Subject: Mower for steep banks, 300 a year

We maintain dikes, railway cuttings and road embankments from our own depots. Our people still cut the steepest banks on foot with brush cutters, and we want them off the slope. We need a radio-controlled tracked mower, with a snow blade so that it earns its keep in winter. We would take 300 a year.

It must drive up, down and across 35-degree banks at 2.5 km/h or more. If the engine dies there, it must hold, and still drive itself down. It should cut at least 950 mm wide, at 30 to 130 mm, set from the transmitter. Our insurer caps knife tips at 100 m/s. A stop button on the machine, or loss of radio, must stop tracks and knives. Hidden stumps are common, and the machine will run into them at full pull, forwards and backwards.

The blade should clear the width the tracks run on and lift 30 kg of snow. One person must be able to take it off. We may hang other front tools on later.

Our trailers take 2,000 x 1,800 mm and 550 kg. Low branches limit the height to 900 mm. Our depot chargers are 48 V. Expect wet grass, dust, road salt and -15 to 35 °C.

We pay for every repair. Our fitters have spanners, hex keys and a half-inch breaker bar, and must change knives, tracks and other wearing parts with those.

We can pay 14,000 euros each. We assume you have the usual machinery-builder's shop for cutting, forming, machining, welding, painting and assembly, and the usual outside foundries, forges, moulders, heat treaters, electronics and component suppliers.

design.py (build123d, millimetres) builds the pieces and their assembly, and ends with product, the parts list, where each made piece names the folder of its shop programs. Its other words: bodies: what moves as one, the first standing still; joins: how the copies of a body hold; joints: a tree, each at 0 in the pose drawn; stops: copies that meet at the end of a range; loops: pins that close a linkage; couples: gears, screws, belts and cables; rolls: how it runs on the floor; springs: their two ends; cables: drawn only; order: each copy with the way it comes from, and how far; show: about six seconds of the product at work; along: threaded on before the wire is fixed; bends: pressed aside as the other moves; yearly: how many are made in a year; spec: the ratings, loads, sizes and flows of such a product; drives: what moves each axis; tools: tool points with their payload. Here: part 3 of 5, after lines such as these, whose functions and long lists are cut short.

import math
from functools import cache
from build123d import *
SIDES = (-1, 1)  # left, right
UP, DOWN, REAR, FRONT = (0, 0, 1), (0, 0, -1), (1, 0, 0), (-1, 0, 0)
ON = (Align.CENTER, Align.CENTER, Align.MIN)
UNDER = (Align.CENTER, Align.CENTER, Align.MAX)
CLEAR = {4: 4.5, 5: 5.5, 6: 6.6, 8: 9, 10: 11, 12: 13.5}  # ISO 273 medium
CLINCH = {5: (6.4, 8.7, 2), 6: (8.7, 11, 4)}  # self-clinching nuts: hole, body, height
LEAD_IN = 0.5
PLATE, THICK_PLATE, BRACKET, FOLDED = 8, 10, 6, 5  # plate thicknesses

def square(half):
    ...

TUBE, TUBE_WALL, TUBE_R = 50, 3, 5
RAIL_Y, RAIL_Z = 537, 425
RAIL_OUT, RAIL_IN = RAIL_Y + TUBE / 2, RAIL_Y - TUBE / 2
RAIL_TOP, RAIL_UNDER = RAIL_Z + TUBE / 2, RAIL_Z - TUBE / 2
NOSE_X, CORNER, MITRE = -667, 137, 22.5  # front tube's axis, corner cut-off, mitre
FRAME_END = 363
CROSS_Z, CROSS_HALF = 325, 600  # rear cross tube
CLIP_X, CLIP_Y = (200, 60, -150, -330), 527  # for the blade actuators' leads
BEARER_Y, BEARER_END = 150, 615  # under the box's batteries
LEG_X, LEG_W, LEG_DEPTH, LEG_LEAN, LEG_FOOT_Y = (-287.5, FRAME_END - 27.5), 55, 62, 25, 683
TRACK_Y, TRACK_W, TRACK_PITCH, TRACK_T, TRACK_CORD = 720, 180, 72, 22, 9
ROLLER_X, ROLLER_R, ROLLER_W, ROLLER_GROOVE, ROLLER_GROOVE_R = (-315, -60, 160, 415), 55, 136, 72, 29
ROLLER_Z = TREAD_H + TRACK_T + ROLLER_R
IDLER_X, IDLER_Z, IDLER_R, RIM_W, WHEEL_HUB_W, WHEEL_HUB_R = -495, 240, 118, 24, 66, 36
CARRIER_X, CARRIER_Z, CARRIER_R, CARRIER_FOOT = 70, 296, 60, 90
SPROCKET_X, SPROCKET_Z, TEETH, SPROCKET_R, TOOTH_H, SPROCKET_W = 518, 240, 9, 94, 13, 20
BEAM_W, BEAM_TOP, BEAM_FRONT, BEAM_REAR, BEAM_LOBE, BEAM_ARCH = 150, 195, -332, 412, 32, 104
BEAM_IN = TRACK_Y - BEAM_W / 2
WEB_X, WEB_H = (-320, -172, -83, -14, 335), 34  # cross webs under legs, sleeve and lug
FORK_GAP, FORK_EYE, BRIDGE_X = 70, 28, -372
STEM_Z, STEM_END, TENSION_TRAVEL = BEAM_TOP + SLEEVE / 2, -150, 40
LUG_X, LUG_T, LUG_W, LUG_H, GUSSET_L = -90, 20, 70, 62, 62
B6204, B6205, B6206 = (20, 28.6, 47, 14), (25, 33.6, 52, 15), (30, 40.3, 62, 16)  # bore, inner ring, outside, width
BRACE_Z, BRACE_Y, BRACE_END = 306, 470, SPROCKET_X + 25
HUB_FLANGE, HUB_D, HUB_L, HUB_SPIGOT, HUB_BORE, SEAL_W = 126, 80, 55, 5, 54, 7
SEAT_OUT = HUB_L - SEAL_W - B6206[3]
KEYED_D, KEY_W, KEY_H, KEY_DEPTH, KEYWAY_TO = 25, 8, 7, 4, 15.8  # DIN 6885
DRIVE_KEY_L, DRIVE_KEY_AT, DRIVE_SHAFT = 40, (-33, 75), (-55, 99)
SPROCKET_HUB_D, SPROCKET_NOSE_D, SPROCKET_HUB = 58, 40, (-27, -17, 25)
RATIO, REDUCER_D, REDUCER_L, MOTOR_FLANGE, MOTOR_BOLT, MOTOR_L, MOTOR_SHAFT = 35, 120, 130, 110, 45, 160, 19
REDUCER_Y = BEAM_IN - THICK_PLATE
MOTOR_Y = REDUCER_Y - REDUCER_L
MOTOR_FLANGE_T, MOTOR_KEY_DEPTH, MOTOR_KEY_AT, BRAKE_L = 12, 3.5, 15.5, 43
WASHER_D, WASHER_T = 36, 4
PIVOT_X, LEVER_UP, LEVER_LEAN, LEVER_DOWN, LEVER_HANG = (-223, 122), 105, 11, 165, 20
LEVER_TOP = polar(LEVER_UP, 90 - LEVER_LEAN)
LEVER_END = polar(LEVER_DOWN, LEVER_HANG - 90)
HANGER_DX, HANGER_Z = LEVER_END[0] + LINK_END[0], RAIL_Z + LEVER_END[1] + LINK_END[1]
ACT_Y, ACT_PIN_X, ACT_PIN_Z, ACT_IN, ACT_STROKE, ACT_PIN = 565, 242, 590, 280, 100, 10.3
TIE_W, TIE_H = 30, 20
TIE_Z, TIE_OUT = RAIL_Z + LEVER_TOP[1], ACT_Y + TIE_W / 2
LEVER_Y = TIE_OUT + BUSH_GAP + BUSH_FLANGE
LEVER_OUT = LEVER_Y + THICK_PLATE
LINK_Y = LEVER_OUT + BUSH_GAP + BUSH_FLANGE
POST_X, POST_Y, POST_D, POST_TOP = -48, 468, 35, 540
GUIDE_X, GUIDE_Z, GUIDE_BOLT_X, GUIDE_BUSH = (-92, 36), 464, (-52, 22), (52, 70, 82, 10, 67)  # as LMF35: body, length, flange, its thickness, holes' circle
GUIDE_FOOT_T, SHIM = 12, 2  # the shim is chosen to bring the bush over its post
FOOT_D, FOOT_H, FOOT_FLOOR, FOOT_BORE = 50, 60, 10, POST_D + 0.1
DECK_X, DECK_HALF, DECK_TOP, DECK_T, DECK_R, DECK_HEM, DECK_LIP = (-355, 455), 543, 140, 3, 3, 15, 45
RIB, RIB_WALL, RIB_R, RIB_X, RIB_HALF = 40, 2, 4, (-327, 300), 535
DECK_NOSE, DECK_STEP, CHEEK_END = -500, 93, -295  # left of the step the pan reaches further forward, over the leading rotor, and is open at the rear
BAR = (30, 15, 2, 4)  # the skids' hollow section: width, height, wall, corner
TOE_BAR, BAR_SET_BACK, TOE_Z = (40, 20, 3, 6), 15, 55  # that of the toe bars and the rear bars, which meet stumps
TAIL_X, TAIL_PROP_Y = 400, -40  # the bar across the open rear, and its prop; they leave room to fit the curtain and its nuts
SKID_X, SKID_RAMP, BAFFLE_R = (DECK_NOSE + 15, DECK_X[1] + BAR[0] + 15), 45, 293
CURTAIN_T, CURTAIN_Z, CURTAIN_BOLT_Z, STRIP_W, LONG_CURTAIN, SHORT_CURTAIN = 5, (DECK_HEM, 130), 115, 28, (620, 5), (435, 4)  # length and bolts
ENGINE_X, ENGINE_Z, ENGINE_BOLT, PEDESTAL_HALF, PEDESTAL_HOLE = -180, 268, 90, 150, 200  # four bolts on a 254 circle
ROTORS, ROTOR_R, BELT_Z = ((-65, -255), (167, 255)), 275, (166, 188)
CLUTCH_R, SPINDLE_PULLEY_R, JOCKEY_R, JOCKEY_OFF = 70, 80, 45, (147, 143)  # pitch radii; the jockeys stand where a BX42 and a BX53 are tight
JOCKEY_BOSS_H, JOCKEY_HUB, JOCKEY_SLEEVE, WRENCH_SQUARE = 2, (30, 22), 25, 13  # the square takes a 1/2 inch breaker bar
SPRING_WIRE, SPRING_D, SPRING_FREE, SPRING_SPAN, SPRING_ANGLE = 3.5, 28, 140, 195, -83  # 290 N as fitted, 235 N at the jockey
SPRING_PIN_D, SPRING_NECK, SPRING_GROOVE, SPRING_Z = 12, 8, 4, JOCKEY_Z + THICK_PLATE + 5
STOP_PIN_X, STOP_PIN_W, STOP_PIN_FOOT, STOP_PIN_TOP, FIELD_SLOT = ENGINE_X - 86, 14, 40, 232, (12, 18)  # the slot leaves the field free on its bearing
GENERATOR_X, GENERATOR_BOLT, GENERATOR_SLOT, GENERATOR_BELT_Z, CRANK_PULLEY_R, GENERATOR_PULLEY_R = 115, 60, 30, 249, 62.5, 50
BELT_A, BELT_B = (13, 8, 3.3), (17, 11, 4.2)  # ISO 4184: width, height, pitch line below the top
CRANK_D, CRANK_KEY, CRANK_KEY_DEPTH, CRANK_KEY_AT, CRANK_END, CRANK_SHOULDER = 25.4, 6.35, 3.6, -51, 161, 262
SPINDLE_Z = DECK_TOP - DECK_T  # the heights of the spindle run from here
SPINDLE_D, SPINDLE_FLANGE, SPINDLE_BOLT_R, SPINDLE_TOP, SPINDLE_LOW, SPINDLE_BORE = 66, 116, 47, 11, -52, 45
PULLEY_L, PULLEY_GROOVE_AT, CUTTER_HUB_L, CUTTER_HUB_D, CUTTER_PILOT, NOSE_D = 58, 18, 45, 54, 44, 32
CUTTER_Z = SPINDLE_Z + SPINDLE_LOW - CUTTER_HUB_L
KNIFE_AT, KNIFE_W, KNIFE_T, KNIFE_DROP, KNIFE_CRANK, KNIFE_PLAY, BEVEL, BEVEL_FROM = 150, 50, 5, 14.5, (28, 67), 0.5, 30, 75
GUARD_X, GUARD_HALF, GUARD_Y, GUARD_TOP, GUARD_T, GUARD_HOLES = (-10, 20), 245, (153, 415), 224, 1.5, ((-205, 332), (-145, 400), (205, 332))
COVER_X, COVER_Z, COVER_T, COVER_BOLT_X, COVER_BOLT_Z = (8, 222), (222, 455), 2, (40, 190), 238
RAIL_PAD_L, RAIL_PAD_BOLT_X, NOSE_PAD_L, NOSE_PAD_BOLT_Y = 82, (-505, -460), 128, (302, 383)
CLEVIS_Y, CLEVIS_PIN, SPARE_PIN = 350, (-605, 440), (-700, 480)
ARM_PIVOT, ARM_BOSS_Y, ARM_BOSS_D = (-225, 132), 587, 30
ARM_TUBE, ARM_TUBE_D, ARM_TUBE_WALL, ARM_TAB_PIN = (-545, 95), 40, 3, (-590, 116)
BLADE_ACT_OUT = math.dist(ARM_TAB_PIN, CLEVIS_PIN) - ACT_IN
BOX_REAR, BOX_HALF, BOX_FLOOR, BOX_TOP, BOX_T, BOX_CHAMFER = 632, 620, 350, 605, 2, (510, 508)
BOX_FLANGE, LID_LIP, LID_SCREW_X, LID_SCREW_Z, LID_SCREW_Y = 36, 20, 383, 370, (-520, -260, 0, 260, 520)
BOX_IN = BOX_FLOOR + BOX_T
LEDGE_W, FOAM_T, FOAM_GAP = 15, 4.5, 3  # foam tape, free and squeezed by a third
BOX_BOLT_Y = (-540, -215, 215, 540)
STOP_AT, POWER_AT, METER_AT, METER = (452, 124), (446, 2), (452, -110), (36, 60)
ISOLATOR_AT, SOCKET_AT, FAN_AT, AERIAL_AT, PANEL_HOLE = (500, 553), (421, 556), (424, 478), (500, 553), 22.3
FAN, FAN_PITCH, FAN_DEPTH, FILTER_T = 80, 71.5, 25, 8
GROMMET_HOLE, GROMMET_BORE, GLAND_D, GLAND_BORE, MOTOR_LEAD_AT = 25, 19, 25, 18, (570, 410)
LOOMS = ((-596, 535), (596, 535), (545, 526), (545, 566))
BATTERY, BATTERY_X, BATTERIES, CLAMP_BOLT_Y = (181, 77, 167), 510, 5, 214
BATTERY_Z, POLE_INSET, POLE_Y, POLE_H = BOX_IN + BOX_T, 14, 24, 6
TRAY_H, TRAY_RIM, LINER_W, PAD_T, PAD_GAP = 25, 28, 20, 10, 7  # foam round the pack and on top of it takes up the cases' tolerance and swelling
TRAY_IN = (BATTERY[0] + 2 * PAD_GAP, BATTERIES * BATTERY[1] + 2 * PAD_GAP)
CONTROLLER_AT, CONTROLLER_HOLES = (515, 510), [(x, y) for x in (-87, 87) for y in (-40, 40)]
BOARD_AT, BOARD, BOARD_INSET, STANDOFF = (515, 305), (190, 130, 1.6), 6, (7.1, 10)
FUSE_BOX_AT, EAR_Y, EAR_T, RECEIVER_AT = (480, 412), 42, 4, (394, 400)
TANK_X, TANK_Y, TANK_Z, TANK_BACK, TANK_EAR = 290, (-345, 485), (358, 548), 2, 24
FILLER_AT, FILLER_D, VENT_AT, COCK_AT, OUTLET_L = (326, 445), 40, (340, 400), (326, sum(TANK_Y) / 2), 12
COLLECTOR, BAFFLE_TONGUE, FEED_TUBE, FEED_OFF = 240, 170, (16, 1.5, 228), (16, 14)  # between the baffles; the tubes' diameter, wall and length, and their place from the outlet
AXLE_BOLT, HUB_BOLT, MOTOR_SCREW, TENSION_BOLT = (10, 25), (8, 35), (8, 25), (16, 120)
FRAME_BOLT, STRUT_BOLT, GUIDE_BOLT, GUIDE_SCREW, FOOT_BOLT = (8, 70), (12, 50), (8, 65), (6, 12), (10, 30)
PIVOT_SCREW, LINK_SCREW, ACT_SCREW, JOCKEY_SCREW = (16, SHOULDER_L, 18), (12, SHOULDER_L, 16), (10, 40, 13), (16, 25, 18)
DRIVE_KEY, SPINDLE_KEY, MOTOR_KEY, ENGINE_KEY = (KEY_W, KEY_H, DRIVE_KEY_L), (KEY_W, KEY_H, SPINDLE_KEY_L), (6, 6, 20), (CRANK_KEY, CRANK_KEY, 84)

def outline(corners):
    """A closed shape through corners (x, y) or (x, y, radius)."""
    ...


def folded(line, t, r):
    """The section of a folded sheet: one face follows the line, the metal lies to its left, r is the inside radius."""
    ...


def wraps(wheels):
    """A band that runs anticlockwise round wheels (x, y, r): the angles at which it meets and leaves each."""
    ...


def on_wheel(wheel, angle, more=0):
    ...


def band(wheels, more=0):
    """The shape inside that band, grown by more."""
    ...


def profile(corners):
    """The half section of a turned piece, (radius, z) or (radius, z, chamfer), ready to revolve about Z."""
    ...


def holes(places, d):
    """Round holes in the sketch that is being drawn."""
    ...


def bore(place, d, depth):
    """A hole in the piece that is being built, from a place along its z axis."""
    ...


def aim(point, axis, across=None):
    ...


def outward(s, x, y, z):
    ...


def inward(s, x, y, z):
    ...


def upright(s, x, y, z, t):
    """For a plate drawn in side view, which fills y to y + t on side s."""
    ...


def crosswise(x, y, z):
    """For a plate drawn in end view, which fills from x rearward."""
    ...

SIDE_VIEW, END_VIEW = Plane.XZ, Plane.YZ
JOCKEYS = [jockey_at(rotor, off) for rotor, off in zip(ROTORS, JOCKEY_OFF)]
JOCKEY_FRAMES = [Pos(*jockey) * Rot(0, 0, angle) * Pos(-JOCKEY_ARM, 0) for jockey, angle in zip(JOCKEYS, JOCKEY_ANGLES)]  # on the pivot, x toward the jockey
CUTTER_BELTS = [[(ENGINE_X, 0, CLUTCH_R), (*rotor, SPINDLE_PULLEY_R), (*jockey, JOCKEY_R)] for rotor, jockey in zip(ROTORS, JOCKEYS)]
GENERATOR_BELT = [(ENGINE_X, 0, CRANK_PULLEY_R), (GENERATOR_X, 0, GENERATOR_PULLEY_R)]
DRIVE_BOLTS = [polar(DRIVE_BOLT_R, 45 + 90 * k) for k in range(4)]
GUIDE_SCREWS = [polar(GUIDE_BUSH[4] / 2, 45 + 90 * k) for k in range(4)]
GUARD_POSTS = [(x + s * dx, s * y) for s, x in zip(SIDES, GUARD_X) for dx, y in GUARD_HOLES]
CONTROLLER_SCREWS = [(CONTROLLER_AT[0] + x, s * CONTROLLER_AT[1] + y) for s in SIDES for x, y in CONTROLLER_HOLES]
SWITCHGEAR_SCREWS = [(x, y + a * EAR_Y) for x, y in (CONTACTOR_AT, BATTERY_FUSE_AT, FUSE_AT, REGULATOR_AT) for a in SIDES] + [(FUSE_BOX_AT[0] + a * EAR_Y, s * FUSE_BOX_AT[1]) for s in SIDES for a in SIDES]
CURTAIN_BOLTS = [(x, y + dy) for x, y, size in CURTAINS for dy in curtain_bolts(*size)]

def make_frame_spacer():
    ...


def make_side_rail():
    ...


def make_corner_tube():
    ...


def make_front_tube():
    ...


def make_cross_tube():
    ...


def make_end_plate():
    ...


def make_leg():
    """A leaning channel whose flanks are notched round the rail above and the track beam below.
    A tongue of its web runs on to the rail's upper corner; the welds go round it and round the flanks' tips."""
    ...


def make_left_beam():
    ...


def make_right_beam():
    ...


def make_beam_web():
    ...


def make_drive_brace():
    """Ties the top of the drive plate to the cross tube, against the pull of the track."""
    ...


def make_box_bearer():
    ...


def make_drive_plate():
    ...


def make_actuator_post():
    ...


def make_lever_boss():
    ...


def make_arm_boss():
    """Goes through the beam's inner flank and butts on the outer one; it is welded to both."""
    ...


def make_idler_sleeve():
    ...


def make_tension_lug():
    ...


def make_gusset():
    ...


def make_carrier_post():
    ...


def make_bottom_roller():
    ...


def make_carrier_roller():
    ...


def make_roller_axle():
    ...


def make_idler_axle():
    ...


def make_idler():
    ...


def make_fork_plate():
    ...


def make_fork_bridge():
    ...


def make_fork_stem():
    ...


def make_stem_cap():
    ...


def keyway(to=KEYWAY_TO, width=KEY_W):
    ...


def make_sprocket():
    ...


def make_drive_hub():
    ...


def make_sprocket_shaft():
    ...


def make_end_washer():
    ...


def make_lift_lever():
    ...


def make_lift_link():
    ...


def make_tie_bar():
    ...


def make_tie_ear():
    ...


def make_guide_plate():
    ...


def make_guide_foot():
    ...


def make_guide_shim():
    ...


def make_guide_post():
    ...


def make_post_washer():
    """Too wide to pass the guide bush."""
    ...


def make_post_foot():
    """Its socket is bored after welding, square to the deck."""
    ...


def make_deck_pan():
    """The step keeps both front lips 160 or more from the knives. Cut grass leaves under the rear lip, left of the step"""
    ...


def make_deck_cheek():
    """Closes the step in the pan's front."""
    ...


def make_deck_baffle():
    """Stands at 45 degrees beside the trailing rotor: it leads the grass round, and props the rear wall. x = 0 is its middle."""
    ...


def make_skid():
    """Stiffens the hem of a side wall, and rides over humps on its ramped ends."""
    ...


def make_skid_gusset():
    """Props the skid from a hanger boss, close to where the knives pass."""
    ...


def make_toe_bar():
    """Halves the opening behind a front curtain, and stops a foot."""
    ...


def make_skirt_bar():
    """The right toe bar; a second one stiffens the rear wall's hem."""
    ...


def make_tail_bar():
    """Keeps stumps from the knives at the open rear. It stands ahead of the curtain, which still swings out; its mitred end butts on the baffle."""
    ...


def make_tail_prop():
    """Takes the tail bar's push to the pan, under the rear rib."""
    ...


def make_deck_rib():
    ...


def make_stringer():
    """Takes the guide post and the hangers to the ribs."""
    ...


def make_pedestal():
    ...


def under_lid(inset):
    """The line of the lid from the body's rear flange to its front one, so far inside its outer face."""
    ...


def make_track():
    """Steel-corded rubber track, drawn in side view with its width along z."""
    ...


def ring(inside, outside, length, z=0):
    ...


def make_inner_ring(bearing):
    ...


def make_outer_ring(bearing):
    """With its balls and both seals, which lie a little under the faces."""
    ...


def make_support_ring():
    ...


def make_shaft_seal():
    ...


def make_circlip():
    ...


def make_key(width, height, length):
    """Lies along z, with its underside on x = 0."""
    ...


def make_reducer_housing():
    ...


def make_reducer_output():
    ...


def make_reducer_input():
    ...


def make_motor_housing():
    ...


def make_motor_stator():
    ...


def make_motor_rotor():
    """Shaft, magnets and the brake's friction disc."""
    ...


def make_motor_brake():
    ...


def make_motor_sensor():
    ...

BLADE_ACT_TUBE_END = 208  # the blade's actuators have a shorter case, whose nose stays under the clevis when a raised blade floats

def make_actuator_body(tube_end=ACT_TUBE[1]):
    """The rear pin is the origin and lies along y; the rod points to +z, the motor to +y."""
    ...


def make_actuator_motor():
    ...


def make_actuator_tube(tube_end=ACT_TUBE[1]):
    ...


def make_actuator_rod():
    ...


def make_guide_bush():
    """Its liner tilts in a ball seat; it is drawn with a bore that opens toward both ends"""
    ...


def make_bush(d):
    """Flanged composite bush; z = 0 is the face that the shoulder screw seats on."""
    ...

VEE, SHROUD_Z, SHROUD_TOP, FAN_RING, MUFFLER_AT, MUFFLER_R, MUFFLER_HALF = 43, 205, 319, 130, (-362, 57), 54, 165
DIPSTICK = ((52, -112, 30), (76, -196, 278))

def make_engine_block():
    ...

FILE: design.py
@cache
def make_muffler_shield():
    x, z = MUFFLER_AT
    with BuildPart() as shield:
        with Locations(aim((x, 0, z), (0, 1, 0))):
            Cylinder(MUFFLER_R + 7, 2 * MUFFLER_HALF - 16)
            Cylinder(MUFFLER_R + 5.5, 2 * MUFFLER_HALF - 24, mode=Mode.SUBTRACT)
            Cylinder(MUFFLER_R, 2 * MUFFLER_HALF, mode=Mode.SUBTRACT)
        with Locations((x + 40, 0, z - 40)):
            Box(90, 2 * MUFFLER_HALF, 100, mode=Mode.SUBTRACT)
        with Locations(*[Pos(x, y, z) * Rot(0, -12 * k, 0) * Pos(0, 0, MUFFLER_R + 6) for y in (-100, 0, 100) for k in range(1, 8)]):
            Box(5, 80, 6, mode=Mode.SUBTRACT)
    return shield.part


def dipstick_frame():
    low, high = (Vector(*p) for p in DIPSTICK)
    return Location(Plane(high, z_dir=high - low))


@cache
def make_engine_fittings():
    """Oil filler tube, oil filter, governor and starter motor, all black, on one bracket ring."""
    with BuildPart() as fittings:
        with Locations(dipstick_frame()):
            Cylinder(11, math.dist(*DIPSTICK) - 25, align=UNDER)
        with Locations(aim((140, -205, 62), (0, -1, 0))):
            Cylinder(38, 85, align=ON)
            Cylinder(41, 8, align=ON)
            Cylinder(30, 175, align=UNDER)
        fillet(fittings.edges().group_by(Axis.Y)[0], 10)
        with Locations(*[aim((140, y, 62), (0, -1, 0)) for y in (-250, -268)]):
            Cylinder(40, 6, align=ON)
        with Locations((105, -118, 180)):
            Box(60, 70, 50)
        with Locations((45, 158, 55)):
            Cylinder(38, SHROUD_Z - 55, align=ON)
        with Locations((100, 140, 100)):
            Cylinder(22, 70, align=ON)  # starter solenoid
        with Locations((95, 10, 95)):
            Box(90, 260, 14)
        with Locations((100, -110, 95)):
            Box(40, 40, 65, align=ON)
        with Locations((75, -122, 62)):
            Box(70, 30, 40)
        add(make_engine_block(), mode=Mode.SUBTRACT)
        Cylinder(100, SHROUD_Z, align=ON, mode=Mode.SUBTRACT)
    return fittings.part


@cache
def make_dipstick_cap():
    with BuildPart() as cap:
        Cylinder(21, 18, align=ON)
        fillet(cap.edges().group_by(Axis.Z)[-1], 4)
        with PolarLocations(23, 10):
            Cylinder(3.5, 18, align=ON, mode=Mode.SUBTRACT)
    return cap.part


@cache
def make_choke_lever():
    with BuildPart() as lever:
        Box(8, 4, 60, align=ON)
        with Locations((0, 0, 60)):
            Box(20, 10, 40, align=ON)
        fillet(lever.edges().group_by(Axis.Z)[-1], 3)
    return lever.part


def vee(r, z, belt):
    """A groove for that belt at pitch radius r, from its lower lip to its upper."""
    w, h, pitch = belt
    root = w / 2 - (h + 3) * math.tan(math.radians(20))
    return [(r + pitch, z - w / 2), (r + pitch - h - 3, z - root), (r + pitch - h - 3, z + root), (r + pitch, z + w / 2)]


def v_belt(wheels, belt):
    w, h, pitch = belt
    low = w / 2 - h * math.tan(math.radians(20))
    path = band(wheels).outer_wire()
    angle = wraps(wheels)[0][1]
    start = Plane(on_wheel(wheels[0], angle), x_dir=(math.cos(angle), math.sin(angle), 0), z_dir=(-math.sin(angle), math.cos(angle), 0))
    with BuildPart() as part:
        sweep(start * outline([(pitch, -w / 2), (pitch, w / 2), (pitch - h, low), (pitch - h, -low)]), path)
    return part.part


@cache
def make_cutter_belt(k):
    return v_belt(CUTTER_BELTS[k], BELT_B)


@cache
def make_generator_belt():
    return v_belt(GENERATOR_BELT, BELT_A)


@cache
def make_spindle_pulley():
    z, rim = PULLEY_GROOVE_AT, SPINDLE_PULLEY_R + BELT_B[2]
    with BuildPart() as pulley:
        revolve(profile([(KEYED_D / 2, 0), (NOSE_D / 2 + 1, 0), (NOSE_D / 2 + 1, 2), (25, 2), (25, z - 4), (62, z - 4), (62, z - 11), (rim, z - 11), *vee(SPINDLE_PULLEY_R, z, BELT_B), (rim, z + 11), (62, z + 11), (62, z + 4), (25, z + 4),
                         (25, PULLEY_L - 2), (NOSE_D / 2 + 1, PULLEY_L - 2), (NOSE_D / 2 + 1, PULLEY_L), (KEYED_D / 2, PULLEY_L)]), Axis.Z)
        extrude(keyway(), amount=PULLEY_L, mode=Mode.SUBTRACT)
    return pulley.part


CLUTCH_TOP = 238
CRANK_KEYWAY = CRANK_D / 2 + 3


@cache
def make_crank_pulley():
    rim = CRANK_PULLEY_R + BELT_A[2]
    with BuildPart() as pulley:
        revolve(profile([(CRANK_D / 2, CLUTCH_TOP), (22, CLUTCH_TOP), (22, CLUTCH_TOP + 2), (rim, CLUTCH_TOP + 2), *vee(CRANK_PULLEY_R, GENERATOR_BELT_Z, BELT_A), (rim, GENERATOR_BELT_Z + 9), (22, GENERATOR_BELT_Z + 9), (22, CRANK_SHOULDER), (CRANK_D / 2, CRANK_SHOULDER)]), Axis.Z)
        extrude(keyway(CRANK_KEYWAY, CRANK_KEY), amount=CRANK_SHOULDER, mode=Mode.SUBTRACT)
    return pulley.part


@cache
def make_clutch_rotor():
    rim, low = CLUTCH_R + BELT_B[2], BELT_Z[0] - 11
    with BuildPart() as rotor:
        revolve(profile([(CRANK_D / 2, CRANK_END - 1), (30, CRANK_END - 1), (30, low), (rim, low), *vee(CLUTCH_R, BELT_Z[0], BELT_B), *vee(CLUTCH_R, BELT_Z[1], BELT_B), (rim, 205.8), (22, 205.8), (22, CLUTCH_TOP - 1.9), (28, CLUTCH_TOP - 1.9), (28, CLUTCH_TOP), (CRANK_D / 2, CLUTCH_TOP)]), Axis.Z)
        extrude(keyway(CRANK_KEYWAY, CRANK_KEY), amount=CLUTCH_TOP, mode=Mode.SUBTRACT)
    return rotor.part


@cache
def make_clutch_field():
    x = STOP_PIN_X - ENGINE_X
    with BuildPart() as field:
        add(ring(44.1, 132, 30, 206))
        with BuildSketch(Plane.XY.offset(220)):
            add(outline([(-60, -16), (-60, 16), (x - 12, 16, 5), (x - 12, -16, 5)]))
            with Locations((x, 0)):
                Rectangle(*FIELD_SLOT, mode=Mode.SUBTRACT)
        extrude(amount=4)
    return field.part


@cache
def make_jockey_wheel():
    z, rim = JOCKEY_SLEEVE / 2, JOCKEY_R + BELT_B[2]
    with BuildPart() as wheel:
        revolve(profile([(10.05, z - 11), (rim, z - 11), *vee(JOCKEY_R, z, BELT_B), (rim, z + 11), (10.05, z + 11)]), Axis.Z)
    return wheel.part


@cache
def make_jockey_post():
    z, hole = JOCKEY_SLEEVE / 2, 10.2 / 2
    with BuildPart() as post:
        revolve(profile([(hole, 0), (13, 0), (13, z - 11.1), (10, z - 11.1), (10, z + 11.1), (13, z + 11.1), (13, 2 * z), (hole, 2 * z)]), Axis.Z)
    return post.part


@cache
def make_jockey_spring():
    """Along z, from the axis of one pin to that of the other; the pins lie along x."""
    r, wire = (SPRING_D - SPRING_WIRE) / 2, SPRING_WIRE / 2
    eye = r - wire - SPRING_NECK / 2
    with BuildPart() as spring:
        add(ring(2 * (r - wire), SPRING_D, SPRING_SPAN - 2 * (eye + r - wire), eye + r - wire))
        with Locations(*[aim((0, 0, z), REAR) for z in (eye, SPRING_SPAN - eye)]):
            Torus(r, wire)
        with Locations(*[(0, 0, z) for z in (eye + r + 1, SPRING_SPAN - eye - r - 1)]):
            Cylinder(wire, 2 * r, rotation=(90, 0, 0))  # the wire turns in to the eye
    return spring.part


@cache
def make_generator_housing():
    with BuildPart() as housing:
        with BuildSketch():
            RectangleRounded(170, 150, 14)
            with Locations(*square(GENERATOR_BOLT)):
                SlotCenterToCenter(GENERATOR_SLOT, CLEAR[6], mode=Mode.SUBTRACT)
        extrude(amount=THICK_PLATE)
        revolve(profile([(0, 0), (68, 0), (68, 140, 8), (45, 140), (45, 165, 5), (0, 165)]), Axis.Z)
        with Locations((0, 0, 105)), PolarLocations(68, 20):
            Box(10, 8, 40, mode=Mode.SUBTRACT)
        revolve(profile([(0, 0), (10.1, 0), (10.1, 25), (46, 25), (46, 115), (0, 115)]), Axis.Z, mode=Mode.SUBTRACT)
    return housing.part


@cache
def make_generator_rotor():
    z, rim = GENERATOR_BELT_Z - ENGINE_Z, GENERATOR_PULLEY_R + BELT_A[2]
    with BuildPart() as rotor:
        revolve(profile([(0, z - 9), (rim, z - 9), *vee(GENERATOR_PULLEY_R, z, BELT_A), (rim, z + 9), (10, z + 9), (10, 25.2), (45.5, 25.2), (45.5, 114.8), (0, 114.8)]), Axis.Z)
    return rotor.part


@cache
def make_filler_neck():
    with BuildPart() as neck:
        revolve(profile([(17, -BOX_T), (FILLER_D / 2, -BOX_T), (FILLER_D / 2, 0), (24, 0), (24, 3), (FILLER_D / 2, 3), (FILLER_D / 2, 24), (17, 24)]), Axis.Z)
    return neck.part


@cache
def make_filler_cap():
    with BuildPart() as cap:
        revolve(profile([(FILLER_D / 2, 12), (26, 12), (26, 32, 4), (0, 32), (0, 24), (FILLER_D / 2, 24)]), Axis.Z)
        with PolarLocations(28, 12):
            Cylinder(3.5, 32, align=ON, mode=Mode.SUBTRACT)
        with Locations((0, 0, 32)):
            Box(4, 20, 24, align=ON)  # the lock's key
    return cap.part


@cache
def make_fuel_cock():
    with BuildPart() as cock:
        with BuildSketch():
            RegularPolygon(10, 6)
        extrude(amount=22)
        Cylinder(5, 12, align=UNDER)
        with Locations(aim((0, 0, 13), (0, 1, 0))):
            Cylinder(3.25, 28, align=ON)
            Cylinder(2.25, 28, align=ON, mode=Mode.SUBTRACT)
        with Locations((0, -11, 13)):
            Box(26, 6, 6)
        bore(Pos(0, 0, -12), 5, 29)
    return cock.part


@cache
def make_vent_valve():
    with BuildPart() as valve:
        extrude(hexagon(19), amount=6)
        Cylinder(9, 14, align=ON)
        fillet(valve.edges().group_by(Axis.Z)[-1], 3)
        Cylinder(5, OUTLET_L, align=UNDER)
    return valve.part


@cache
def make_battery():
    with BuildPart() as battery:
        Box(*BATTERY, align=ON)
        fillet(battery.edges().group_by(Axis.Z)[0], 3)
        with Locations(*[(POLE_INSET - BATTERY[0] / 2, s * POLE_Y, BATTERY[2]) for s in SIDES]):
            Cylinder(7, POLE_H, align=ON)
    return battery.part


@cache
def make_motor_controller():
    with BuildPart() as case:
        with BuildSketch():
            RectangleRounded(190, 110, 5)
            holes(CONTROLLER_HOLES, CLEAR[5])
        extrude(amount=EAR_T)
        Box(156, 110, 52, align=ON)
        with Locations((-22, 0, 52)), GridLocations(0, 10, 1, 11):
            Box(112, 3, 10, align=ON)
        with Locations((58, 0, 52)), GridLocations(0, 20, 1, 5):
            Cylinder(6, 8, align=ON)  # battery and phase terminals
    return case.part


def eared_base():
    with BuildSketch() as base:
        RectangleRounded(24, 2 * EAR_Y + 16, 6)
        holes([(0, a * EAR_Y) for a in SIDES], CLEAR[5])
    return base.sketch


@cache
def make_contactor():
    with BuildPart() as contactor:
        extrude(eared_base(), amount=EAR_T)
        Cylinder(29, 62, align=ON)
        with Locations(*[(a * 14, 0, 62) for a in SIDES]):
            Cylinder(5, 14, align=ON)
    return contactor.part


@cache
def make_fuse_holder():
    with BuildPart() as holder:
        extrude(eared_base(), amount=EAR_T)
        Box(30, 66, 24, align=ON)
        with Locations(*[(0, a * 22, 24) for a in SIDES]):
            Cylinder(5, 10, align=ON)
    return holder.part


@cache
def make_charge_regulator():
    with BuildPart() as case:
        extrude(eared_base(), amount=EAR_T)
        Box(44, 66, 24, align=ON)
        with Locations((0, 0, 24)):
            with GridLocations(8, 0, 6, 1):
                Box(2, 26, 8, align=ON)
            with GridLocations(0, 44, 1, 2):
                Cylinder(5, 10, align=ON)  # the shunt's studs
    return case.part


FUSE_STUDS = {"bus": (11, -20), "minus": (11, 20), 1: (-11, -20), 2: (-11, 0), 3: (-11, 20)}


@cache
def make_fuse_box():
    with BuildPart() as holder:
        extrude(eared_base(), amount=EAR_T)
        Box(44, 66, 24, align=ON)
        with Locations(*[(x, y, 24) for x, y in FUSE_STUDS.values()]):
            Cylinder(4, 10, align=ON)
    return holder.part


@cache
def make_lid_seal():
    with BuildPart() as tape:
        extrude(SIDE_VIEW * folded(under_lid(BOX_T + FOAM_GAP - FOAM_T), FOAM_T, 2 * BOX_T), amount=LEDGE_W / 2, both=True)
    return tape.part


@cache
def make_battery_pad():
    with BuildPart() as tape:
        Box(2 * LEDGE_W, BATTERIES * BATTERY[1], PAD_T, align=UNDER)
    return tape.part


@cache
def make_tray_liner():
    """Drawn as the pack squeezes it."""
    with BuildPart() as tape:
        with BuildSketch():
            Rectangle(*TRAY_IN)
            Rectangle(*(size - 2 * (PAD_GAP + 0.3) for size in TRAY_IN), mode=Mode.SUBTRACT)
        extrude(amount=-LINER_W)
    return tape.part


@cache
def make_receiver():
    with BuildPart() as receiver:
        Box(46, 28, 14, align=ON)
        fillet(receiver.edges().filter_by(Axis.Z), 3)
    return receiver.part


@cache
def make_panel_body(d, collar, height, behind=14):
    """What goes through a panel from outside; z = 0 is the panel's face."""
    with BuildPart() as body:
        Cylinder(collar / 2, height, align=ON)
        fillet(body.edges().group_by(Axis.Z)[-1], min(height / 3, 1.5))
        Cylinder(d / 2, behind, align=UNDER)
    return body.part


@cache
def make_panel_nut(d, across):
    with BuildPart() as nut:
        with BuildSketch(Plane.XY.offset(-BOX_T)):
            RegularPolygon(across / 2, 6, major_radius=False)
            Circle(d / 2, mode=Mode.SUBTRACT)
        extrude(amount=-5)
    return nut.part


@cache
def make_contact_block(size):
    with BuildPart() as block:
        with Locations((0, 0, -14)):
            Box(*size, align=UNDER)
        fillet(block.edges().filter_by(Axis.Z), 2)
    return block.part


@cache
def make_stop_body():
    with BuildPart() as body:
        add(make_panel_body(22, 29.5, 11))
        bore(Pos(0, 0, 5), 18.3, 6)
    return body.part


@cache
def make_stop_head():
    with BuildPart() as head:
        revolve(Plane.XZ * outline([(0, 10), (9, 10), (9, 20), (20, 20, 1.5), (20, 39, 9), (0, 39)]), Axis.Z)
    return head.part


@cache
def make_power_cap():
    with BuildPart() as cap:
        revolve(Plane.XZ * outline([(0, 6), (14, 6), (14, 18, 4), (0, 18)]), Axis.Z)
    return cap.part


@cache
def make_isolator_body():
    with BuildPart() as body:
        add(make_panel_body(22, 36, 8, 20))
        bore(Pos(0, 0, -10), 10, 18)
    return body.part


@cache
def make_isolator_contacts():
    with BuildPart() as block:
        add(make_contact_block((46, 46, 40)))
        bore(Pos(0, 0, -20), 22, 6)
    return block.part


@cache
def make_isolator_key():
    with BuildPart() as key:
        with Locations((0, 0, 8)):
            Cylinder(5, 18, align=UNDER)
            Cylinder(15, 8, align=ON)
            extrude(SIDE_VIEW * outline([(-12, 15), (12, 15), (20, 19, 2), (20, 29, 4), (-12, 29, 4)]), amount=4, both=True)
    return key.part


@cache
def make_aerial():
    with BuildPart() as aerial:
        add(make_panel_body(6.35, 13, 22, 10))
        with Locations(aim((0, 0, 15), (1, 0, 0))):
            Cylinder(4.5, 45, align=ON)
    return aerial.part


@cache
def make_voltmeter():
    w, length = METER[0] - 6.4, METER[1] - 6.4
    with BuildPart() as meter:
        Box(*METER, 3, align=ON)
        fillet(meter.edges().filter_by(Axis.Z), 3)
        Box(w, length, 22, align=UNDER)
        with Locations((0, 0, 3)):
            Box(20, 44, 1, align=UNDER, mode=Mode.SUBTRACT)
        barbs = [(length / 2 + 0.8, -BOX_T), (-length / 2 - 0.8, -BOX_T), (-length / 2, -10), (length / 2, -10)]
        extrude(END_VIEW * outline(barbs), amount=5, both=True)
    return meter.part


@cache
def make_fan():
    with BuildPart() as fan:
        with BuildSketch():
            RectangleRounded(FAN, FAN, 4)
            Circle(FAN / 2 - 2, mode=Mode.SUBTRACT)
            holes(square(FAN_PITCH / 2), CLEAR[4])
        extrude(amount=FAN_DEPTH)
        Cylinder(17.5, FAN_DEPTH, align=ON)
        with PolarLocations(27, 4):
            Box(24, 4, 3, align=ON)
        with Locations((0, 0, 14)), PolarLocations(26, 7):
            Box(20, 20, 1.5, rotation=(40, 0, 0))
    return fan.part


@cache
def make_fan_filter():
    with BuildPart() as grille:
        with BuildSketch():
            RectangleRounded(FAN + 6, FAN + 6, 5)
            holes(square(FAN_PITCH / 2), CLEAR[4])
            with GridLocations(0, 6, 1, 11):
                Rectangle(60, 2.5, mode=Mode.SUBTRACT)
        extrude(amount=FILTER_T)
    return grille.part


@cache
def make_tube_plug(size, wall, r):
    """For a square tube with corner radius r; z = 0 is the tube's end."""
    def section(inset):
        return RectangleRounded(size - 2 * inset, size - 2 * inset, max(r - inset, 0.5))

    with BuildPart() as plug:
        with BuildSketch():
            section(0)
        extrude(amount=3)
        fillet(plug.edges().group_by(Axis.Z)[-1], 1.5)
        with BuildSketch():
            section(wall - 0.04)
        extrude(amount=-14)
        with BuildSketch():
            section(wall + 1.5)
        extrude(amount=-14, mode=Mode.SUBTRACT)
    return plug.part


@cache
def make_arm_plug():
    """Its three thin ribs bend in the tube's raw bore."""
    r, seat = ARM_TUBE_D / 2, ARM_TUBE_D / 2 - ARM_TUBE_WALL
    with BuildPart() as plug:
        revolve(profile([(0, 0), (seat - 3, 0), (seat - 3, -14), (seat - 1.5, -14, LEAD_IN), (seat - 1.5, 0), (r, 0), (r, 1.5, LEAD_IN), (0, 1.5)]), Axis.Z)
        for z in (-4, -8, -12):
            add(ring(2 * seat - 4, 2 * seat + 0.6, 1, z))
    return plug.part


@cache
def make_grommet():
    """z = 0 is the panel's outer face."""
    with BuildPart() as grommet:
        r, inside = GROMMET_HOLE / 2, GROMMET_BORE / 2
        revolve(profile([(inside, 2, LEAD_IN), (r + 3, 2, 1), (r + 3, 0), (r, 0), (r, -BOX_T), (r + 0.8, -BOX_T), (r - 0.5, -BOX_T - 3), (inside, -BOX_T - 3, LEAD_IN)]), Axis.Z)
    return grommet.part


@cache
def make_gland():
    """z = 0 is the panel's outer face."""
    with BuildPart() as gland:
        extrude(hexagon(29), amount=6)
        extrude(hexagon(28, 8), amount=9)
        revolve(profile([(0, -10), (GLAND_D / 2, -10, LEAD_IN), (GLAND_D / 2, 17), (13.5, 17), (13.5, 22, 3), (0, 22)]), Axis.Z)
        bore(Pos(0, 0, -10), GLAND_BORE, 32)
    return gland.part


@cache
def make_gland_nut():
    with BuildPart() as nut:
        extrude(hexagon(32, -BOX_T), amount=-6)
        Cylinder(GLAND_D / 2, 10, align=UNDER, mode=Mode.SUBTRACT)
    return nut.part

@cache
def make_p_clip(d, reach):
    """The origin is under its screw hole; the loop stands toward +y, open along x."""
    r, t = d / 2, BOX_T
    with BuildPart() as clip:
        with BuildSketch(END_VIEW):
            with Locations((reach, r + t)):
                Circle(r + t)
            add(outline([(-9, 0), (reach, 0), (reach, t), (-9, t)]))
            holes([(reach, r + t)], d + 0.1)
        extrude(amount=8, both=True)
        bore(Pos(), CLEAR[6], t)
    return clip.part


@cache
def make_rail_clip():
    with BuildPart() as clip:
        with BuildSketch(END_VIEW), Locations((0, 4)):
            Rectangle(9, 8)
            Circle(3.05, mode=Mode.SUBTRACT)
        extrude(amount=4, both=True)
        Cylinder(CLEAR[6] / 2 - 0.1, TUBE_WALL - 1, align=UNDER)
        barb, catch, tip = CLEAR[6] / 2 + 0.4, -TUBE_WALL - 0.1, -14
        half = [(0.8, 0), (0.8, tip + 3), (barb - 0.8, catch), (barb, catch), (1, tip)]  # an arrowhead, whose two wings spring out under the tube's wall
        extrude(SIDE_VIEW * outline(half + [(-x, z) for x, z in half[::-1]]), amount=1.2, both=True)
    return clip.part


# ---- Fasteners: the origin is the face that bears on the work, the shank points to -z ----

HEX = {4: (7, 2.8), 6: (10, 4), 8: (13, 5.3), 10: (16, 6.4), 12: (18, 7.5), 16: (24, 10)}  # ISO 4017: across flats, head
FLANGED = {6: (10, 6.6, 14.2), 8: (13, 8.1, 18), 10: (15, 9.2, 22.3), 11.1: (16, 9.2, 23), 12: (16, 11.5, 26.6)}  # DIN 6921: across flats, head, flange
NYLOC = {4: 5, 6: 7, 8: 9.2, 12: 14.4}  # height with the nylon ring
SHOULDER = {10: (8, 16, 7, 5), 12: (10, 18, 8, 6), 16: (12, 24, 10, 8)}  # ISO 7379: thread, head, its height, socket


def hexagon(across, z=0):
    with BuildSketch(Plane.XY.offset(z)) as sketch:
        RegularPolygon(across / 2, 6, major_radius=False)
    return sketch.sketch


@cache
def make_hex_bolt(d, length):
    with BuildPart() as bolt:
        extrude(hexagon(HEX[d][0]), amount=HEX[d][1])
        Cylinder(d / 2, length, align=UNDER)
    return bolt.part


@cache
def make_flange_bolt(d, length):
    across, height, flange = FLANGED[d]
    with BuildPart() as bolt:
        revolve(profile([(0, -length), (d / 2, -length, LEAD_IN), (d / 2, 0), (flange / 2, 0), (flange / 2, 1.3), (across / 2 - 0.2, 0.35 * height), (0, 0.35 * height)]), Axis.Z)
        extrude(hexagon(across), amount=height)
    return bolt.part


@cache
def make_cap_screw(d, length):
    head, socket = {4: (7, 3), 5: (8.5, 4), 6: (10, 5), 8: (13, 6)}[d]
    with BuildPart() as screw:
        revolve(profile([(0, -length), (d / 2, -length, LEAD_IN), (d / 2, 0), (head / 2, 0), (head / 2, d, LEAD_IN), (0, d)]), Axis.Z)
        extrude(hexagon(socket, d), amount=-0.55 * d, mode=Mode.SUBTRACT)
    return screw.part


@cache
def make_button_screw(d, length):
    height, (head, socket) = 0.55 * d, {4: (7.6, 2.5), 5: (9.5, 3), 6: (10.5, 4)}[d]
    with BuildPart() as screw:
        revolve(Plane.XZ * outline([(0, -length), (d / 2, -length), (d / 2, 0), (head / 2, 0), (head / 2, height, 0.45 * d), (0, height)]), Axis.Z)
        extrude(hexagon(socket, height), amount=-0.3 * d, mode=Mode.SUBTRACT)
    return screw.part


@cache
def make_shoulder_screw(d, length, threaded):
    """The origin is the shoulder's end."""
    thread, head, height, socket = SHOULDER[d]
    with BuildPart() as screw:
        revolve(profile([(0, -threaded), (thread / 2, -threaded, LEAD_IN), (thread / 2, 0), (d / 2 - 0.01, 0), (d / 2 - 0.01, length), (head / 2, length), (head / 2, length + height, 1), (0, length + height)]), Axis.Z)
        extrude(hexagon(socket, length + height), amount=-0.6 * height, mode=Mode.SUBTRACT)
    return screw.part


@cache
def make_lock_nut(d):
    with BuildPart() as nut:
        extrude(hexagon(HEX[d][0]), amount=0.75 * NYLOC[d])
        Cylinder(0.45 * HEX[d][0], NYLOC[d], align=ON)
        Cylinder(d / 2, NYLOC[d], align=ON, mode=Mode.SUBTRACT)
    return nut.part


@cache
def make_thin_nut(d):
    with BuildPart() as nut:
        extrude(hexagon(HEX[d][0]), amount=d / 2)
        Cylinder(d / 2, d / 2, align=ON, mode=Mode.SUBTRACT)
    return nut.part


@cache
def make_clinch_nut(d):
    hole, body, height = CLINCH[d]
    with BuildPart() as nut:
        revolve(profile([(d / 2, -0.9), (hole / 2, -0.9), (hole / 2, 0), (body / 2, 0), (body / 2, height), (d / 2, height)]), Axis.Z)
    return nut.part


@cache
def make_standoff():
    return ring(4, *STANDOFF)


# ---- Places; in every list the left side comes first ----


def turned(s):
    """What is drawn for the right side, turned round for the left."""
    return Rot(0, 0, 90 - 90 * s)


def cheeks(middle, gap, t):
    return middle - gap / 2 - t, middle + gap / 2


WHEELS = ([(x, s * TRACK_Y, ROLLER_Z, ROLLER_W, BEAM_W) for s in SIDES for x in ROLLER_X]  # x, y, z, width, width over the cheeks
          + [(CARRIER_X, s * TRACK_Y, CARRIER_Z, WHEEL_HUB_W, FORK_GAP + 2 * BRACKET) for s in SIDES]
          + [(IDLER_X, s * TRACK_Y, IDLER_Z, WHEEL_HUB_W, FORK_GAP + 2 * PLATE) for s in SIDES])
WHEEL_AXES = [aim(wheel[:3], (0, 1, 0)) for wheel in WHEELS]
WHEEL_BEARINGS = [outward(a, x, a * y + w / 2 - B6204[3], z) for x, y, z, w, _ in WHEELS for a in SIDES]
SUPPORT_RINGS = [outward(a, x, a * y + w / 2, z) for x, y, z, w, _ in WHEELS for a in SIDES]
HUBS = [outward(s, SPROCKET_X, BEAM_IN, SPROCKET_Z) for s in SIDES]
HUB_BEARINGS = [hub * Pos(0, 0, z) for hub in HUBS for z in (-HUB_SPIGOT, SEAT_OUT)]
REDUCERS = [outward(s, SPROCKET_X, REDUCER_Y, SPROCKET_Z) for s in SIDES]
MOTORS = [outward(s, SPROCKET_X, MOTOR_Y, SPROCKET_Z) for s in SIDES]
LEVERS = [(s, x) for s in SIDES for x in PIVOT_X]
PIVOTS = [outward(s, x, TIE_OUT, RAIL_Z) for s, x in LEVERS] + [inward(s, ARM_PIVOT[0], ARM_BOSS_Y, ARM_PIVOT[1]) for s in SIDES]
LEVER_PINS = [(s, x + dx, y, z) for s, x in LEVERS for dx, y, z in ((LEVER_TOP[0], TIE_OUT, TIE_Z), (LEVER_END[0], LEVER_OUT, RAIL_Z + LEVER_END[1]), (HANGER_DX, LEVER_OUT, HANGER_Z))]
BLADE_ACT_WAY = tuple(Vector(CLEVIS_PIN[0] - ARM_TAB_PIN[0], 0, CLEVIS_PIN[1] - ARM_TAB_PIN[1]).normalized())
ACTUATORS = ([aim((ACT_PIN_X, s * ACT_Y, ACT_PIN_Z), FRONT, (0, 0, -s)) for s in SIDES]
             + [aim((ARM_TAB_PIN[0], s * CLEVIS_Y, ARM_TAB_PIN[1]), BLADE_ACT_WAY, (-s * BLADE_ACT_WAY[2], 0, s * BLADE_ACT_WAY[0])) for s in SIDES])
ACT_PINS = [way(s, x, y, z) * Pos(0, 0, -ACT_SCREW[1] / 2) for way, y, (x, z) in ((outward, ACT_Y, (ACT_PIN_X, ACT_PIN_Z)), (outward, ACT_Y, (ACT_PIN_X - ACT_IN, ACT_PIN_Z)),
            (outward, CLEVIS_Y, ARM_TAB_PIN), (inward, CLEVIS_Y, CLEVIS_PIN), (inward, CLEVIS_Y, SPARE_PIN)) for s in SIDES]
POSTS = [Pos(POST_X, s * POST_Y) for s in SIDES]
SPINDLES = [Pos(*rotor, SPINDLE_Z) for rotor in ROTORS]
SPINDLE_BEARINGS = [spindle * Pos(0, 0, z) for spindle in SPINDLES for z in (SPINDLE_LOW, SPINDLE_TOP - B6205[3])]
KNIVES = [Pos(*rotor, CUTTER_Z) * turned(a) * Pos(KNIFE_AT, 0) for rotor in ROTORS for a in SIDES]
JOCKEY_SEATS = [Pos(*jockey, z - JOCKEY_SLEEVE / 2) for jockey, z in zip(JOCKEYS, BELT_Z)]
JOCKEY_PIVOTS = [frame * Pos(0, 0, DECK_TOP + JOCKEY_BOSS_H) for frame in JOCKEY_FRAMES]
BAFFLES = [Pos(*ROTORS[1]) * Rot(0, 0, 45 * a) * crosswise(BAFFLE_R, 0, 0) for a in SIDES]
CURTAIN_FACES = [(aim((x - CURTAIN_T - DECK_T, y, CURTAIN_BOLT_Z), FRONT), aim((x + DECK_T, y, CURTAIN_BOLT_Z), REAR))[::1 if x < 0 else -1] for x, y in CURTAIN_BOLTS]  # outside the deck, inside it
TANK_BAFFLES = [aim((COCK_AT[0], COCK_AT[1] + s * COLLECTOR / 2, sum(TANK_Z) / 2), (0, s, 0)) for s in SIDES]
SHAFT_ENDS = ([outward(s, SPROCKET_X, TRACK_Y + SPROCKET_HUB[2], SPROCKET_Z) for s in SIDES] + [Pos(*rotor, SPINDLE_Z + SPINDLE_TOP + PULLEY_L) for rotor in ROTORS]
              + [aim((*rotor, CUTTER_Z), DOWN) for rotor in ROTORS] + [post * Pos(0, 0, POST_TOP) for post in POSTS])
ENGINE, CLUTCH, GENERATOR = Pos(ENGINE_X, 0, ENGINE_Z), Pos(ENGINE_X, 0), Pos(GENERATOR_X, 0, ENGINE_Z)
LOOM_CLIP = Pos(*GUARD_POSTS[-1], GUARD_TOP) * Rot(0, 0, 90)
HOSE_CLIPS = [aim((x, PEDESTAL_HALF + COVER_T, COVER_BOLT_Z), (0, 1, 0), FRONT) for x in COVER_BOLT_X]
CRANK_NOSE = aim((ENGINE_X, 0, CRANK_END - 1), DOWN)
BRACKET_BOLTS = [p for s in SIDES for p in [(x, s * RAIL_Y) for x in RAIL_PAD_BOLT_X] + [(NOSE_X, s * y) for y in NOSE_PAD_BOLT_Y]]
THROUGH_TUBES = [(x, y, RAIL_TOP + FOLDED, RAIL_UNDER) for x, y in BRACKET_BOLTS] + [(FRAME_END + TUBE / 2, y, BOX_IN, CROSS_Z - TUBE / 2) for y in BOX_BOLT_Y]
SPACER_PLACES = [Pos(x, y, under + TUBE / 2) for x, y, _, under in THROUGH_TUBES] + [outward(s, x, RAIL_Y, RAIL_Z) for s in SIDES for x in GUIDE_BOLT_X]
GLANDS = [aim((MOTOR_LEAD_AT[0], s * MOTOR_LEAD_AT[1], BOX_FLOOR), DOWN) for s in SIDES] + [aim((FRAME_END, y, z), FRONT) for y, z in LOOMS]
FUSE_BOXES = [Pos(FUSE_BOX_AT[0], s * FUSE_BOX_AT[1], BOX_IN) * Rot(0, 0, -90) for s in SIDES]
LEDGES = [Pos(0, s * (BOX_HALF - BOX_T - LEDGE_W / 2)) for s in SIDES]
LID_SCREWS = [Pos(LID_SCREW_X, y, BOX_TOP) for y in LID_SCREW_Y] + [aim((BOX_REAR, y, LID_SCREW_Z), REAR) for y in LID_SCREW_Y]
FLOOR_SCREWS = CONTROLLER_SCREWS + SWITCHGEAR_SCREWS
STOP, POWER = Pos(*STOP_AT, BOX_TOP), Pos(*POWER_AT, BOX_TOP)
ISOLATOR, SOCKET = (outward(-1, x, BOX_HALF, z) for x, z in (ISOLATOR_AT, SOCKET_AT))
AERIAL = aim((AERIAL_AT[0], BOX_HALF, AERIAL_AT[1]), (0, 1, 0), UP)
FLIP = Rot(180, 0, 0)

if __name__ == "__main__":
    assembly = Compound(children=[
        # Frame
        Pos(NOSE_X, 0, RAIL_Z) * Rot(0, 0, -90) * make_front_tube(),  # Front tube-1
        *[Pos(NOSE_X + CORNER / 2, s * (RAIL_Y - CORNER / 2), RAIL_Z) * Rot(0, 0, -90 - 45 * s) * make_corner_tube() for s in SIDES],  # Corner tube
        *[Pos(0, s * RAIL_Y, RAIL_Z) * Rot(90 + 90 * s, 0, 0) * make_side_rail() for s in SIDES],  # Side rail
        Pos(FRAME_END + TUBE / 2, 0, CROSS_Z) * Rot(0, 0, 90) * make_cross_tube(),  # Cross tube-1
        *[outward(s, FRAME_END + TUBE / 2, CROSS_HALF, CROSS_Z) * make_tube_plug(TUBE, TUBE_WALL, TUBE_R) for s in SIDES],  # Cross tube plug
        *[place * make_frame_spacer() for place in SPACER_PLACES],  # Frame spacer
        *[crosswise(FRAME_END - PLATE, s * RAIL_Y, RAIL_UNDER) * make_end_plate() for s in SIDES],  # End plate
        *[Pos(x, s * LEG_FOOT_Y, BEAM_TOP) * turned(s) * Rot(LEG_LEAN, 0, 0) * make_leg() for s in SIDES for x in LEG_X],  # Leg
        Pos(0, -TRACK_Y, 0) * make_left_beam(),  # Left beam-1
        Pos(0, TRACK_Y, 0) * make_right_beam(),  # Right beam-1
        *[upright(s, SPROCKET_X, REDUCER_Y, SPROCKET_Z, THICK_PLATE) * make_drive_plate() for s in SIDES],  # Drive plate
        *[crosswise(x - BRACKET / 2, s * TRACK_Y, BEAM_TOP - FOLDED) * make_beam_web() for s in SIDES for x in WEB_X],  # Beam web
        *[Pos(0, 0, BRACE_Z + BRACKET * (s < 0)) * Rot(90 - 90 * s, 0, 0) * make_drive_brace() for s in SIDES],  # Drive brace
        *[upright(s, 0, BEARER_Y, 0, BRACKET) * make_box_bearer() for s in SIDES],  # Box bearer
        *[Pos(x, s * CLIP_Y, RAIL_TOP) * make_rail_clip() for s in SIDES for x in CLIP_X],  # Rail clip
        *[upright(s, ACT_PIN_X, RAIL_OUT, ACT_PIN_Z, BRACKET) * make_actuator_post() for s in SIDES],  # Actuator post
        *[outward(s, x, RAIL_OUT, RAIL_Z) * make_lever_boss() for s, x in LEVERS],  # Lever boss
        *[inward(s, ARM_PIVOT[0], BEAM_IN + BEAM_W - FOLDED, ARM_PIVOT[1]) * make_arm_boss() for s in SIDES],  # Arm boss
        *[Pos(0, s * TRACK_Y, STEM_Z) * make_idler_sleeve() for s in SIDES],  # Idler sleeve
        *[crosswise(LUG_X, s * TRACK_Y, BEAM_TOP) * make_tension_lug() for s in SIDES],  # Tension lug
        *[upright(s, LUG_X + LUG_T, y, BEAM_TOP, BRACKET) * make_gusset() for s in SIDES for y in cheeks(TRACK_Y, LUG_W - 2 * BRACKET, BRACKET)],  # Gusset
        *[upright(s, CARRIER_X, y, BEAM_TOP, BRACKET) * make_carrier_post() for s in SIDES for y in cheeks(TRACK_Y, FORK_GAP, BRACKET)],  # Carrier post
        # Running gear
        *[place * make_bottom_roller() for place in WHEEL_AXES[:8]],  # Bottom roller
        *[place * make_carrier_roller() for place in WHEEL_AXES[8:10]],  # Carrier roller
        *[place * make_idler() for place in WHEEL_AXES[10:]],  # Idler
        *[place * make_roller_axle() for place in WHEEL_AXES[:8]],  # Roller axle
        *[place * make_idler_axle() for place in WHEEL_AXES[8:]],  # Idler axle
        *[place * make_inner_ring(B6204) for place in WHEEL_BEARINGS],  # Wheel inner ring
        *[place * make_outer_ring(B6204) for place in WHEEL_BEARINGS],  # Wheel outer ring
        *[place * make_support_ring() for place in SUPPORT_RINGS],  # Support ring
        *[outward(a, x, a * y + span / 2, z) * make_flange_bolt(*AXLE_BOLT) for x, y, z, _, span in WHEELS for a in SIDES],  # Axle bolt
        *[upright(s, IDLER_X, y, IDLER_Z, PLATE) * make_fork_plate() for s in SIDES for y in cheeks(TRACK_Y, FORK_GAP, PLATE)],  # Fork plate
        *[crosswise(BRIDGE_X, s * TRACK_Y, STEM_Z) * make_fork_bridge() for s in SIDES],  # Fork bridge
        *[Pos(0, s * TRACK_Y, STEM_Z) * make_fork_stem() for s in SIDES],  # Fork stem
        *[crosswise(STEM_END, s * TRACK_Y, STEM_Z) * make_stem_cap() for s in SIDES],  # Stem cap
        *[aim((STEM_END + THICK_PLATE + TENSION_BOLT[1], s * TRACK_Y, STEM_Z), REAR) * make_hex_bolt(*TENSION_BOLT) for s in SIDES],  # Tension bolt
        *[aim((LUG_X, s * TRACK_Y, STEM_Z), FRONT) * make_thin_nut(TENSION_BOLT[0]) for s in SIDES],  # Tension nut
        *[aim((0, s * TRACK_Y, 0), (0, -1, 0)) * make_track() for s in SIDES],  # Track
        # Track drives
        *[hub * make_drive_hub() for hub in HUBS],  # Drive hub
        *[hub * make_sprocket_shaft() for hub in HUBS],  # Sprocket shaft
        *[place * make_inner_ring(B6206) for place in HUB_BEARINGS],  # Hub inner ring
        *[place * make_outer_ring(B6206) for place in HUB_BEARINGS],  # Hub outer ring
        *[hub * Pos(0, 0, HUB_L - SEAL_W) * make_shaft_seal() for hub in HUBS],  # Shaft seal
        *[hub * Pos(0, 0, -HUB_SPIGOT) * FLIP * make_circlip() for hub in HUBS],  # Circlip
        *[hub * Pos(KEYED_D / 2 - KEY_DEPTH, 0, z) * make_key(*DRIVE_KEY) for hub in HUBS for z in DRIVE_KEY_AT],  # Drive key
        *[hub * Pos(0, 0, TRACK_Y - BEAM_IN) * make_sprocket() for hub in HUBS],  # Sprocket
        *[hub * Pos(x, y, THICK_PLATE) * make_flange_bolt(*HUB_BOLT) for hub in HUBS for x, y in DRIVE_BOLTS],  # Hub bolt
        *[place * make_end_washer() for place in SHAFT_ENDS[:6] + [CRANK_NOSE]],  # End washer
        *[place * make_post_washer() for place in SHAFT_ENDS[6:]],  # Post washer
        *[place * Pos(0, 0, WASHER_T) * make_flange_bolt(*AXLE_BOLT) for place in SHAFT_ENDS],  # End bolt
        *[place * make_reducer_housing() for place in REDUCERS],  # Reducer housing
        *[place * make_reducer_output() for place in REDUCERS],  # Reducer output
        *[place * make_reducer_input() for place in REDUCERS],  # Reducer input
        *[place * make_motor_housing() for place in MOTORS],  # Motor housing
        *[place * make_motor_stator() for place in MOTORS],  # Motor stator
        *[place * make_motor_rotor() for place in MOTORS],  # Motor rotor
        *[place * make_motor_brake() for place in MOTORS],  # Motor brake
        *[place * make_motor_sensor() for place in MOTORS],  # Motor sensor
        *[place * Pos(MOTOR_SHAFT / 2 - MOTOR_KEY_DEPTH, 0, MOTOR_KEY_AT) * make_key(*MOTOR_KEY) for place in MOTORS],  # Motor key
        *[place * aim((x, y, -MOTOR_FLANGE_T), DOWN) * make_cap_screw(*MOTOR_SCREW) for place in MOTORS for x, y in square(MOTOR_BOLT)],  # Motor screw
        # Deck lift
        *[upright(s, x, LEVER_Y, RAIL_Z, THICK_PLATE) * make_lift_lever() for s, x in LEVERS],  # Lift lever
        *[upright(s, x + LEVER_END[0], LINK_Y, RAIL_Z + LEVER_END[1], THICK_PLATE) * make_lift_link() for s, x in LEVERS],  # Lift link
        *[Pos(sum(PIVOT_X) / 2 + LEVER_TOP[0], s * ACT_Y, TIE_Z) * make_tie_bar() for s in SIDES],  # Tie bar
        *[upright(s, ACT_PIN_X - ACT_IN, y, TIE_Z - TIE_H / 2 + FOLDED, FOLDED) * make_tie_ear() for s in SIDES for y in cheeks(ACT_Y, TIE_W, FOLDED)],  # Tie ear
        *[place * make_bush(PIVOT_SCREW[0]) for place in PIVOTS],  # Pivot bush
        *[place * make_shoulder_screw(*PIVOT_SCREW) for place in PIVOTS],  # Pivot screw
        *[outward(*pin) * make_bush(LINK_SCREW[0]) for pin in LEVER_PINS],  # Link bush
        *[outward(*pin) * make_shoulder_screw(*LINK_SCREW) for pin in LEVER_PINS],  # Link screw
        *[place * make_actuator_body() for place in ACTUATORS[:2]],  # Actuator body
        *[place * make_actuator_tube() for place in ACTUATORS[:2]],  # Actuator tube
        *[place * make_actuator_body(BLADE_ACT_TUBE_END) for place in ACTUATORS[2:]],  # Short actuator body
        *[place * make_actuator_tube(BLADE_ACT_TUBE_END) for place in ACTUATORS[2:]],  # Short actuator tube
        *[place * make_actuator_motor() for place in ACTUATORS],  # Actuator motor
        *[place * Pos(0, 0, out) * make_actuator_rod() for place, out in zip(ACTUATORS, (0, 0, BLADE_ACT_OUT, BLADE_ACT_OUT))],  # Actuator rod
        *[place * make_shoulder_screw(*ACT_SCREW) for place in ACT_PINS],  # Actuator pin
        *[place * FLIP * make_lock_nut(8) for place in ACT_PINS],  # Pin nut
        *[Pos(POST_X, s * POST_Y, GUIDE_Z + PLATE * (s < 0)) * Rot(90 - 90 * s, 0, 0) * make_guide_plate() for s in SIDES],  # Guide plate
        *[upright(s, 0, RAIL_IN - SHIM - GUIDE_FOOT_T, 0, GUIDE_FOOT_T) * make_guide_foot() for s in SIDES],  # Guide foot
        *[upright(s, 0, RAIL_IN - SHIM, 0, SHIM) * make_guide_shim() for s in SIDES],  # Guide shim
        *[outward(s, x, RAIL_OUT, RAIL_Z) * make_cap_screw(*GUIDE_BOLT) for s in SIDES for x in GUIDE_BOLT_X],  # Guide bolt
        *[post * Pos(0, 0, GUIDE_Z + PLATE) * make_guide_bush() for post in POSTS],  # Guide bush
        *[post * Pos(x, y, GUIDE_Z + PLATE + GUIDE_BUSH[3] - GUIDE_SCREW[0]) * make_cap_screw(*GUIDE_SCREW) for post in POSTS for x, y in GUIDE_SCREWS],  # Guide screw
        *[post * Pos(0, 0, DECK_TOP + FOOT_FLOOR) * make_guide_post() for post in POSTS],  # Guide post
        *[post * Pos(0, 0, DECK_TOP) * make_post_foot() for post in POSTS],  # Post foot
        *[post * Pos(0, 0, SPINDLE_Z) * FLIP * make_flange_bolt(*FOOT_BOLT) for post in POSTS],  # Foot bolt
        # Deck
        Pos(0, 0, DECK_TOP) * make_deck_pan(),  # Deck pan-1
        upright(1, 0, DECK_STEP - DECK_T, 0, DECK_T) * make_deck_cheek(),  # Deck cheek-1
        *[place * make_deck_baffle() for place in BAFFLES],  # Deck baffle
        *[Pos(0, s * (DECK_HALF + BAR[1] / 2), DECK_HEM + BAR[0] / 2) * Rot(90, 0, 0) * make_skid() for s in SIDES],  # Skid
        *[Pos(x + HANGER_DX, 0) * turned(s) * crosswise(-BRACKET / 2, 0, 0) * make_skid_gusset() for s, x in LEVERS],  # Skid gusset
        Pos(DECK_NOSE + BAR_SET_BACK + TOE_BAR[0] / 2, 0, TOE_Z) * Rot(0, 0, 90) * make_toe_bar(),  # Toe bar-1
        Pos(DECK_X[0] + BAR_SET_BACK + TOE_BAR[0] / 2, 0, TOE_Z) * Rot(0, 0, 90) * make_skirt_bar(),  # Skirt bar-1
        Pos(DECK_X[1] + TOE_BAR[0] / 2, DECK_T, DECK_HEM + TOE_BAR[1] / 2) * Rot(0, 0, 90) * make_skirt_bar(),  # Skirt bar-2
        Pos(TAIL_X, 0, DECK_HEM + TOE_BAR[1] / 2) * Rot(0, 0, 90) * make_tail_bar(),  # Tail bar-1
        upright(1, 0, TAIL_PROP_Y, 0, DECK_T) * make_tail_prop(),  # Tail prop-1
        *[Pos(x, 0, DECK_TOP + RIB / 2) * Rot(0, 0, 90) * make_deck_rib() for x in RIB_X],  # Deck rib
        *[outward(s, x, RIB_HALF, DECK_TOP + RIB / 2) * make_tube_plug(RIB, RIB_WALL, RIB_R) for s in SIDES for x in RIB_X],  # Rib plug
        *[Pos(0, s * POST_Y, DECK_TOP + RIB / 2) * make_stringer() for s in SIDES],  # Stringer
        Pos(0, 0, ENGINE_Z) * make_pedestal(),  # Pedestal-1
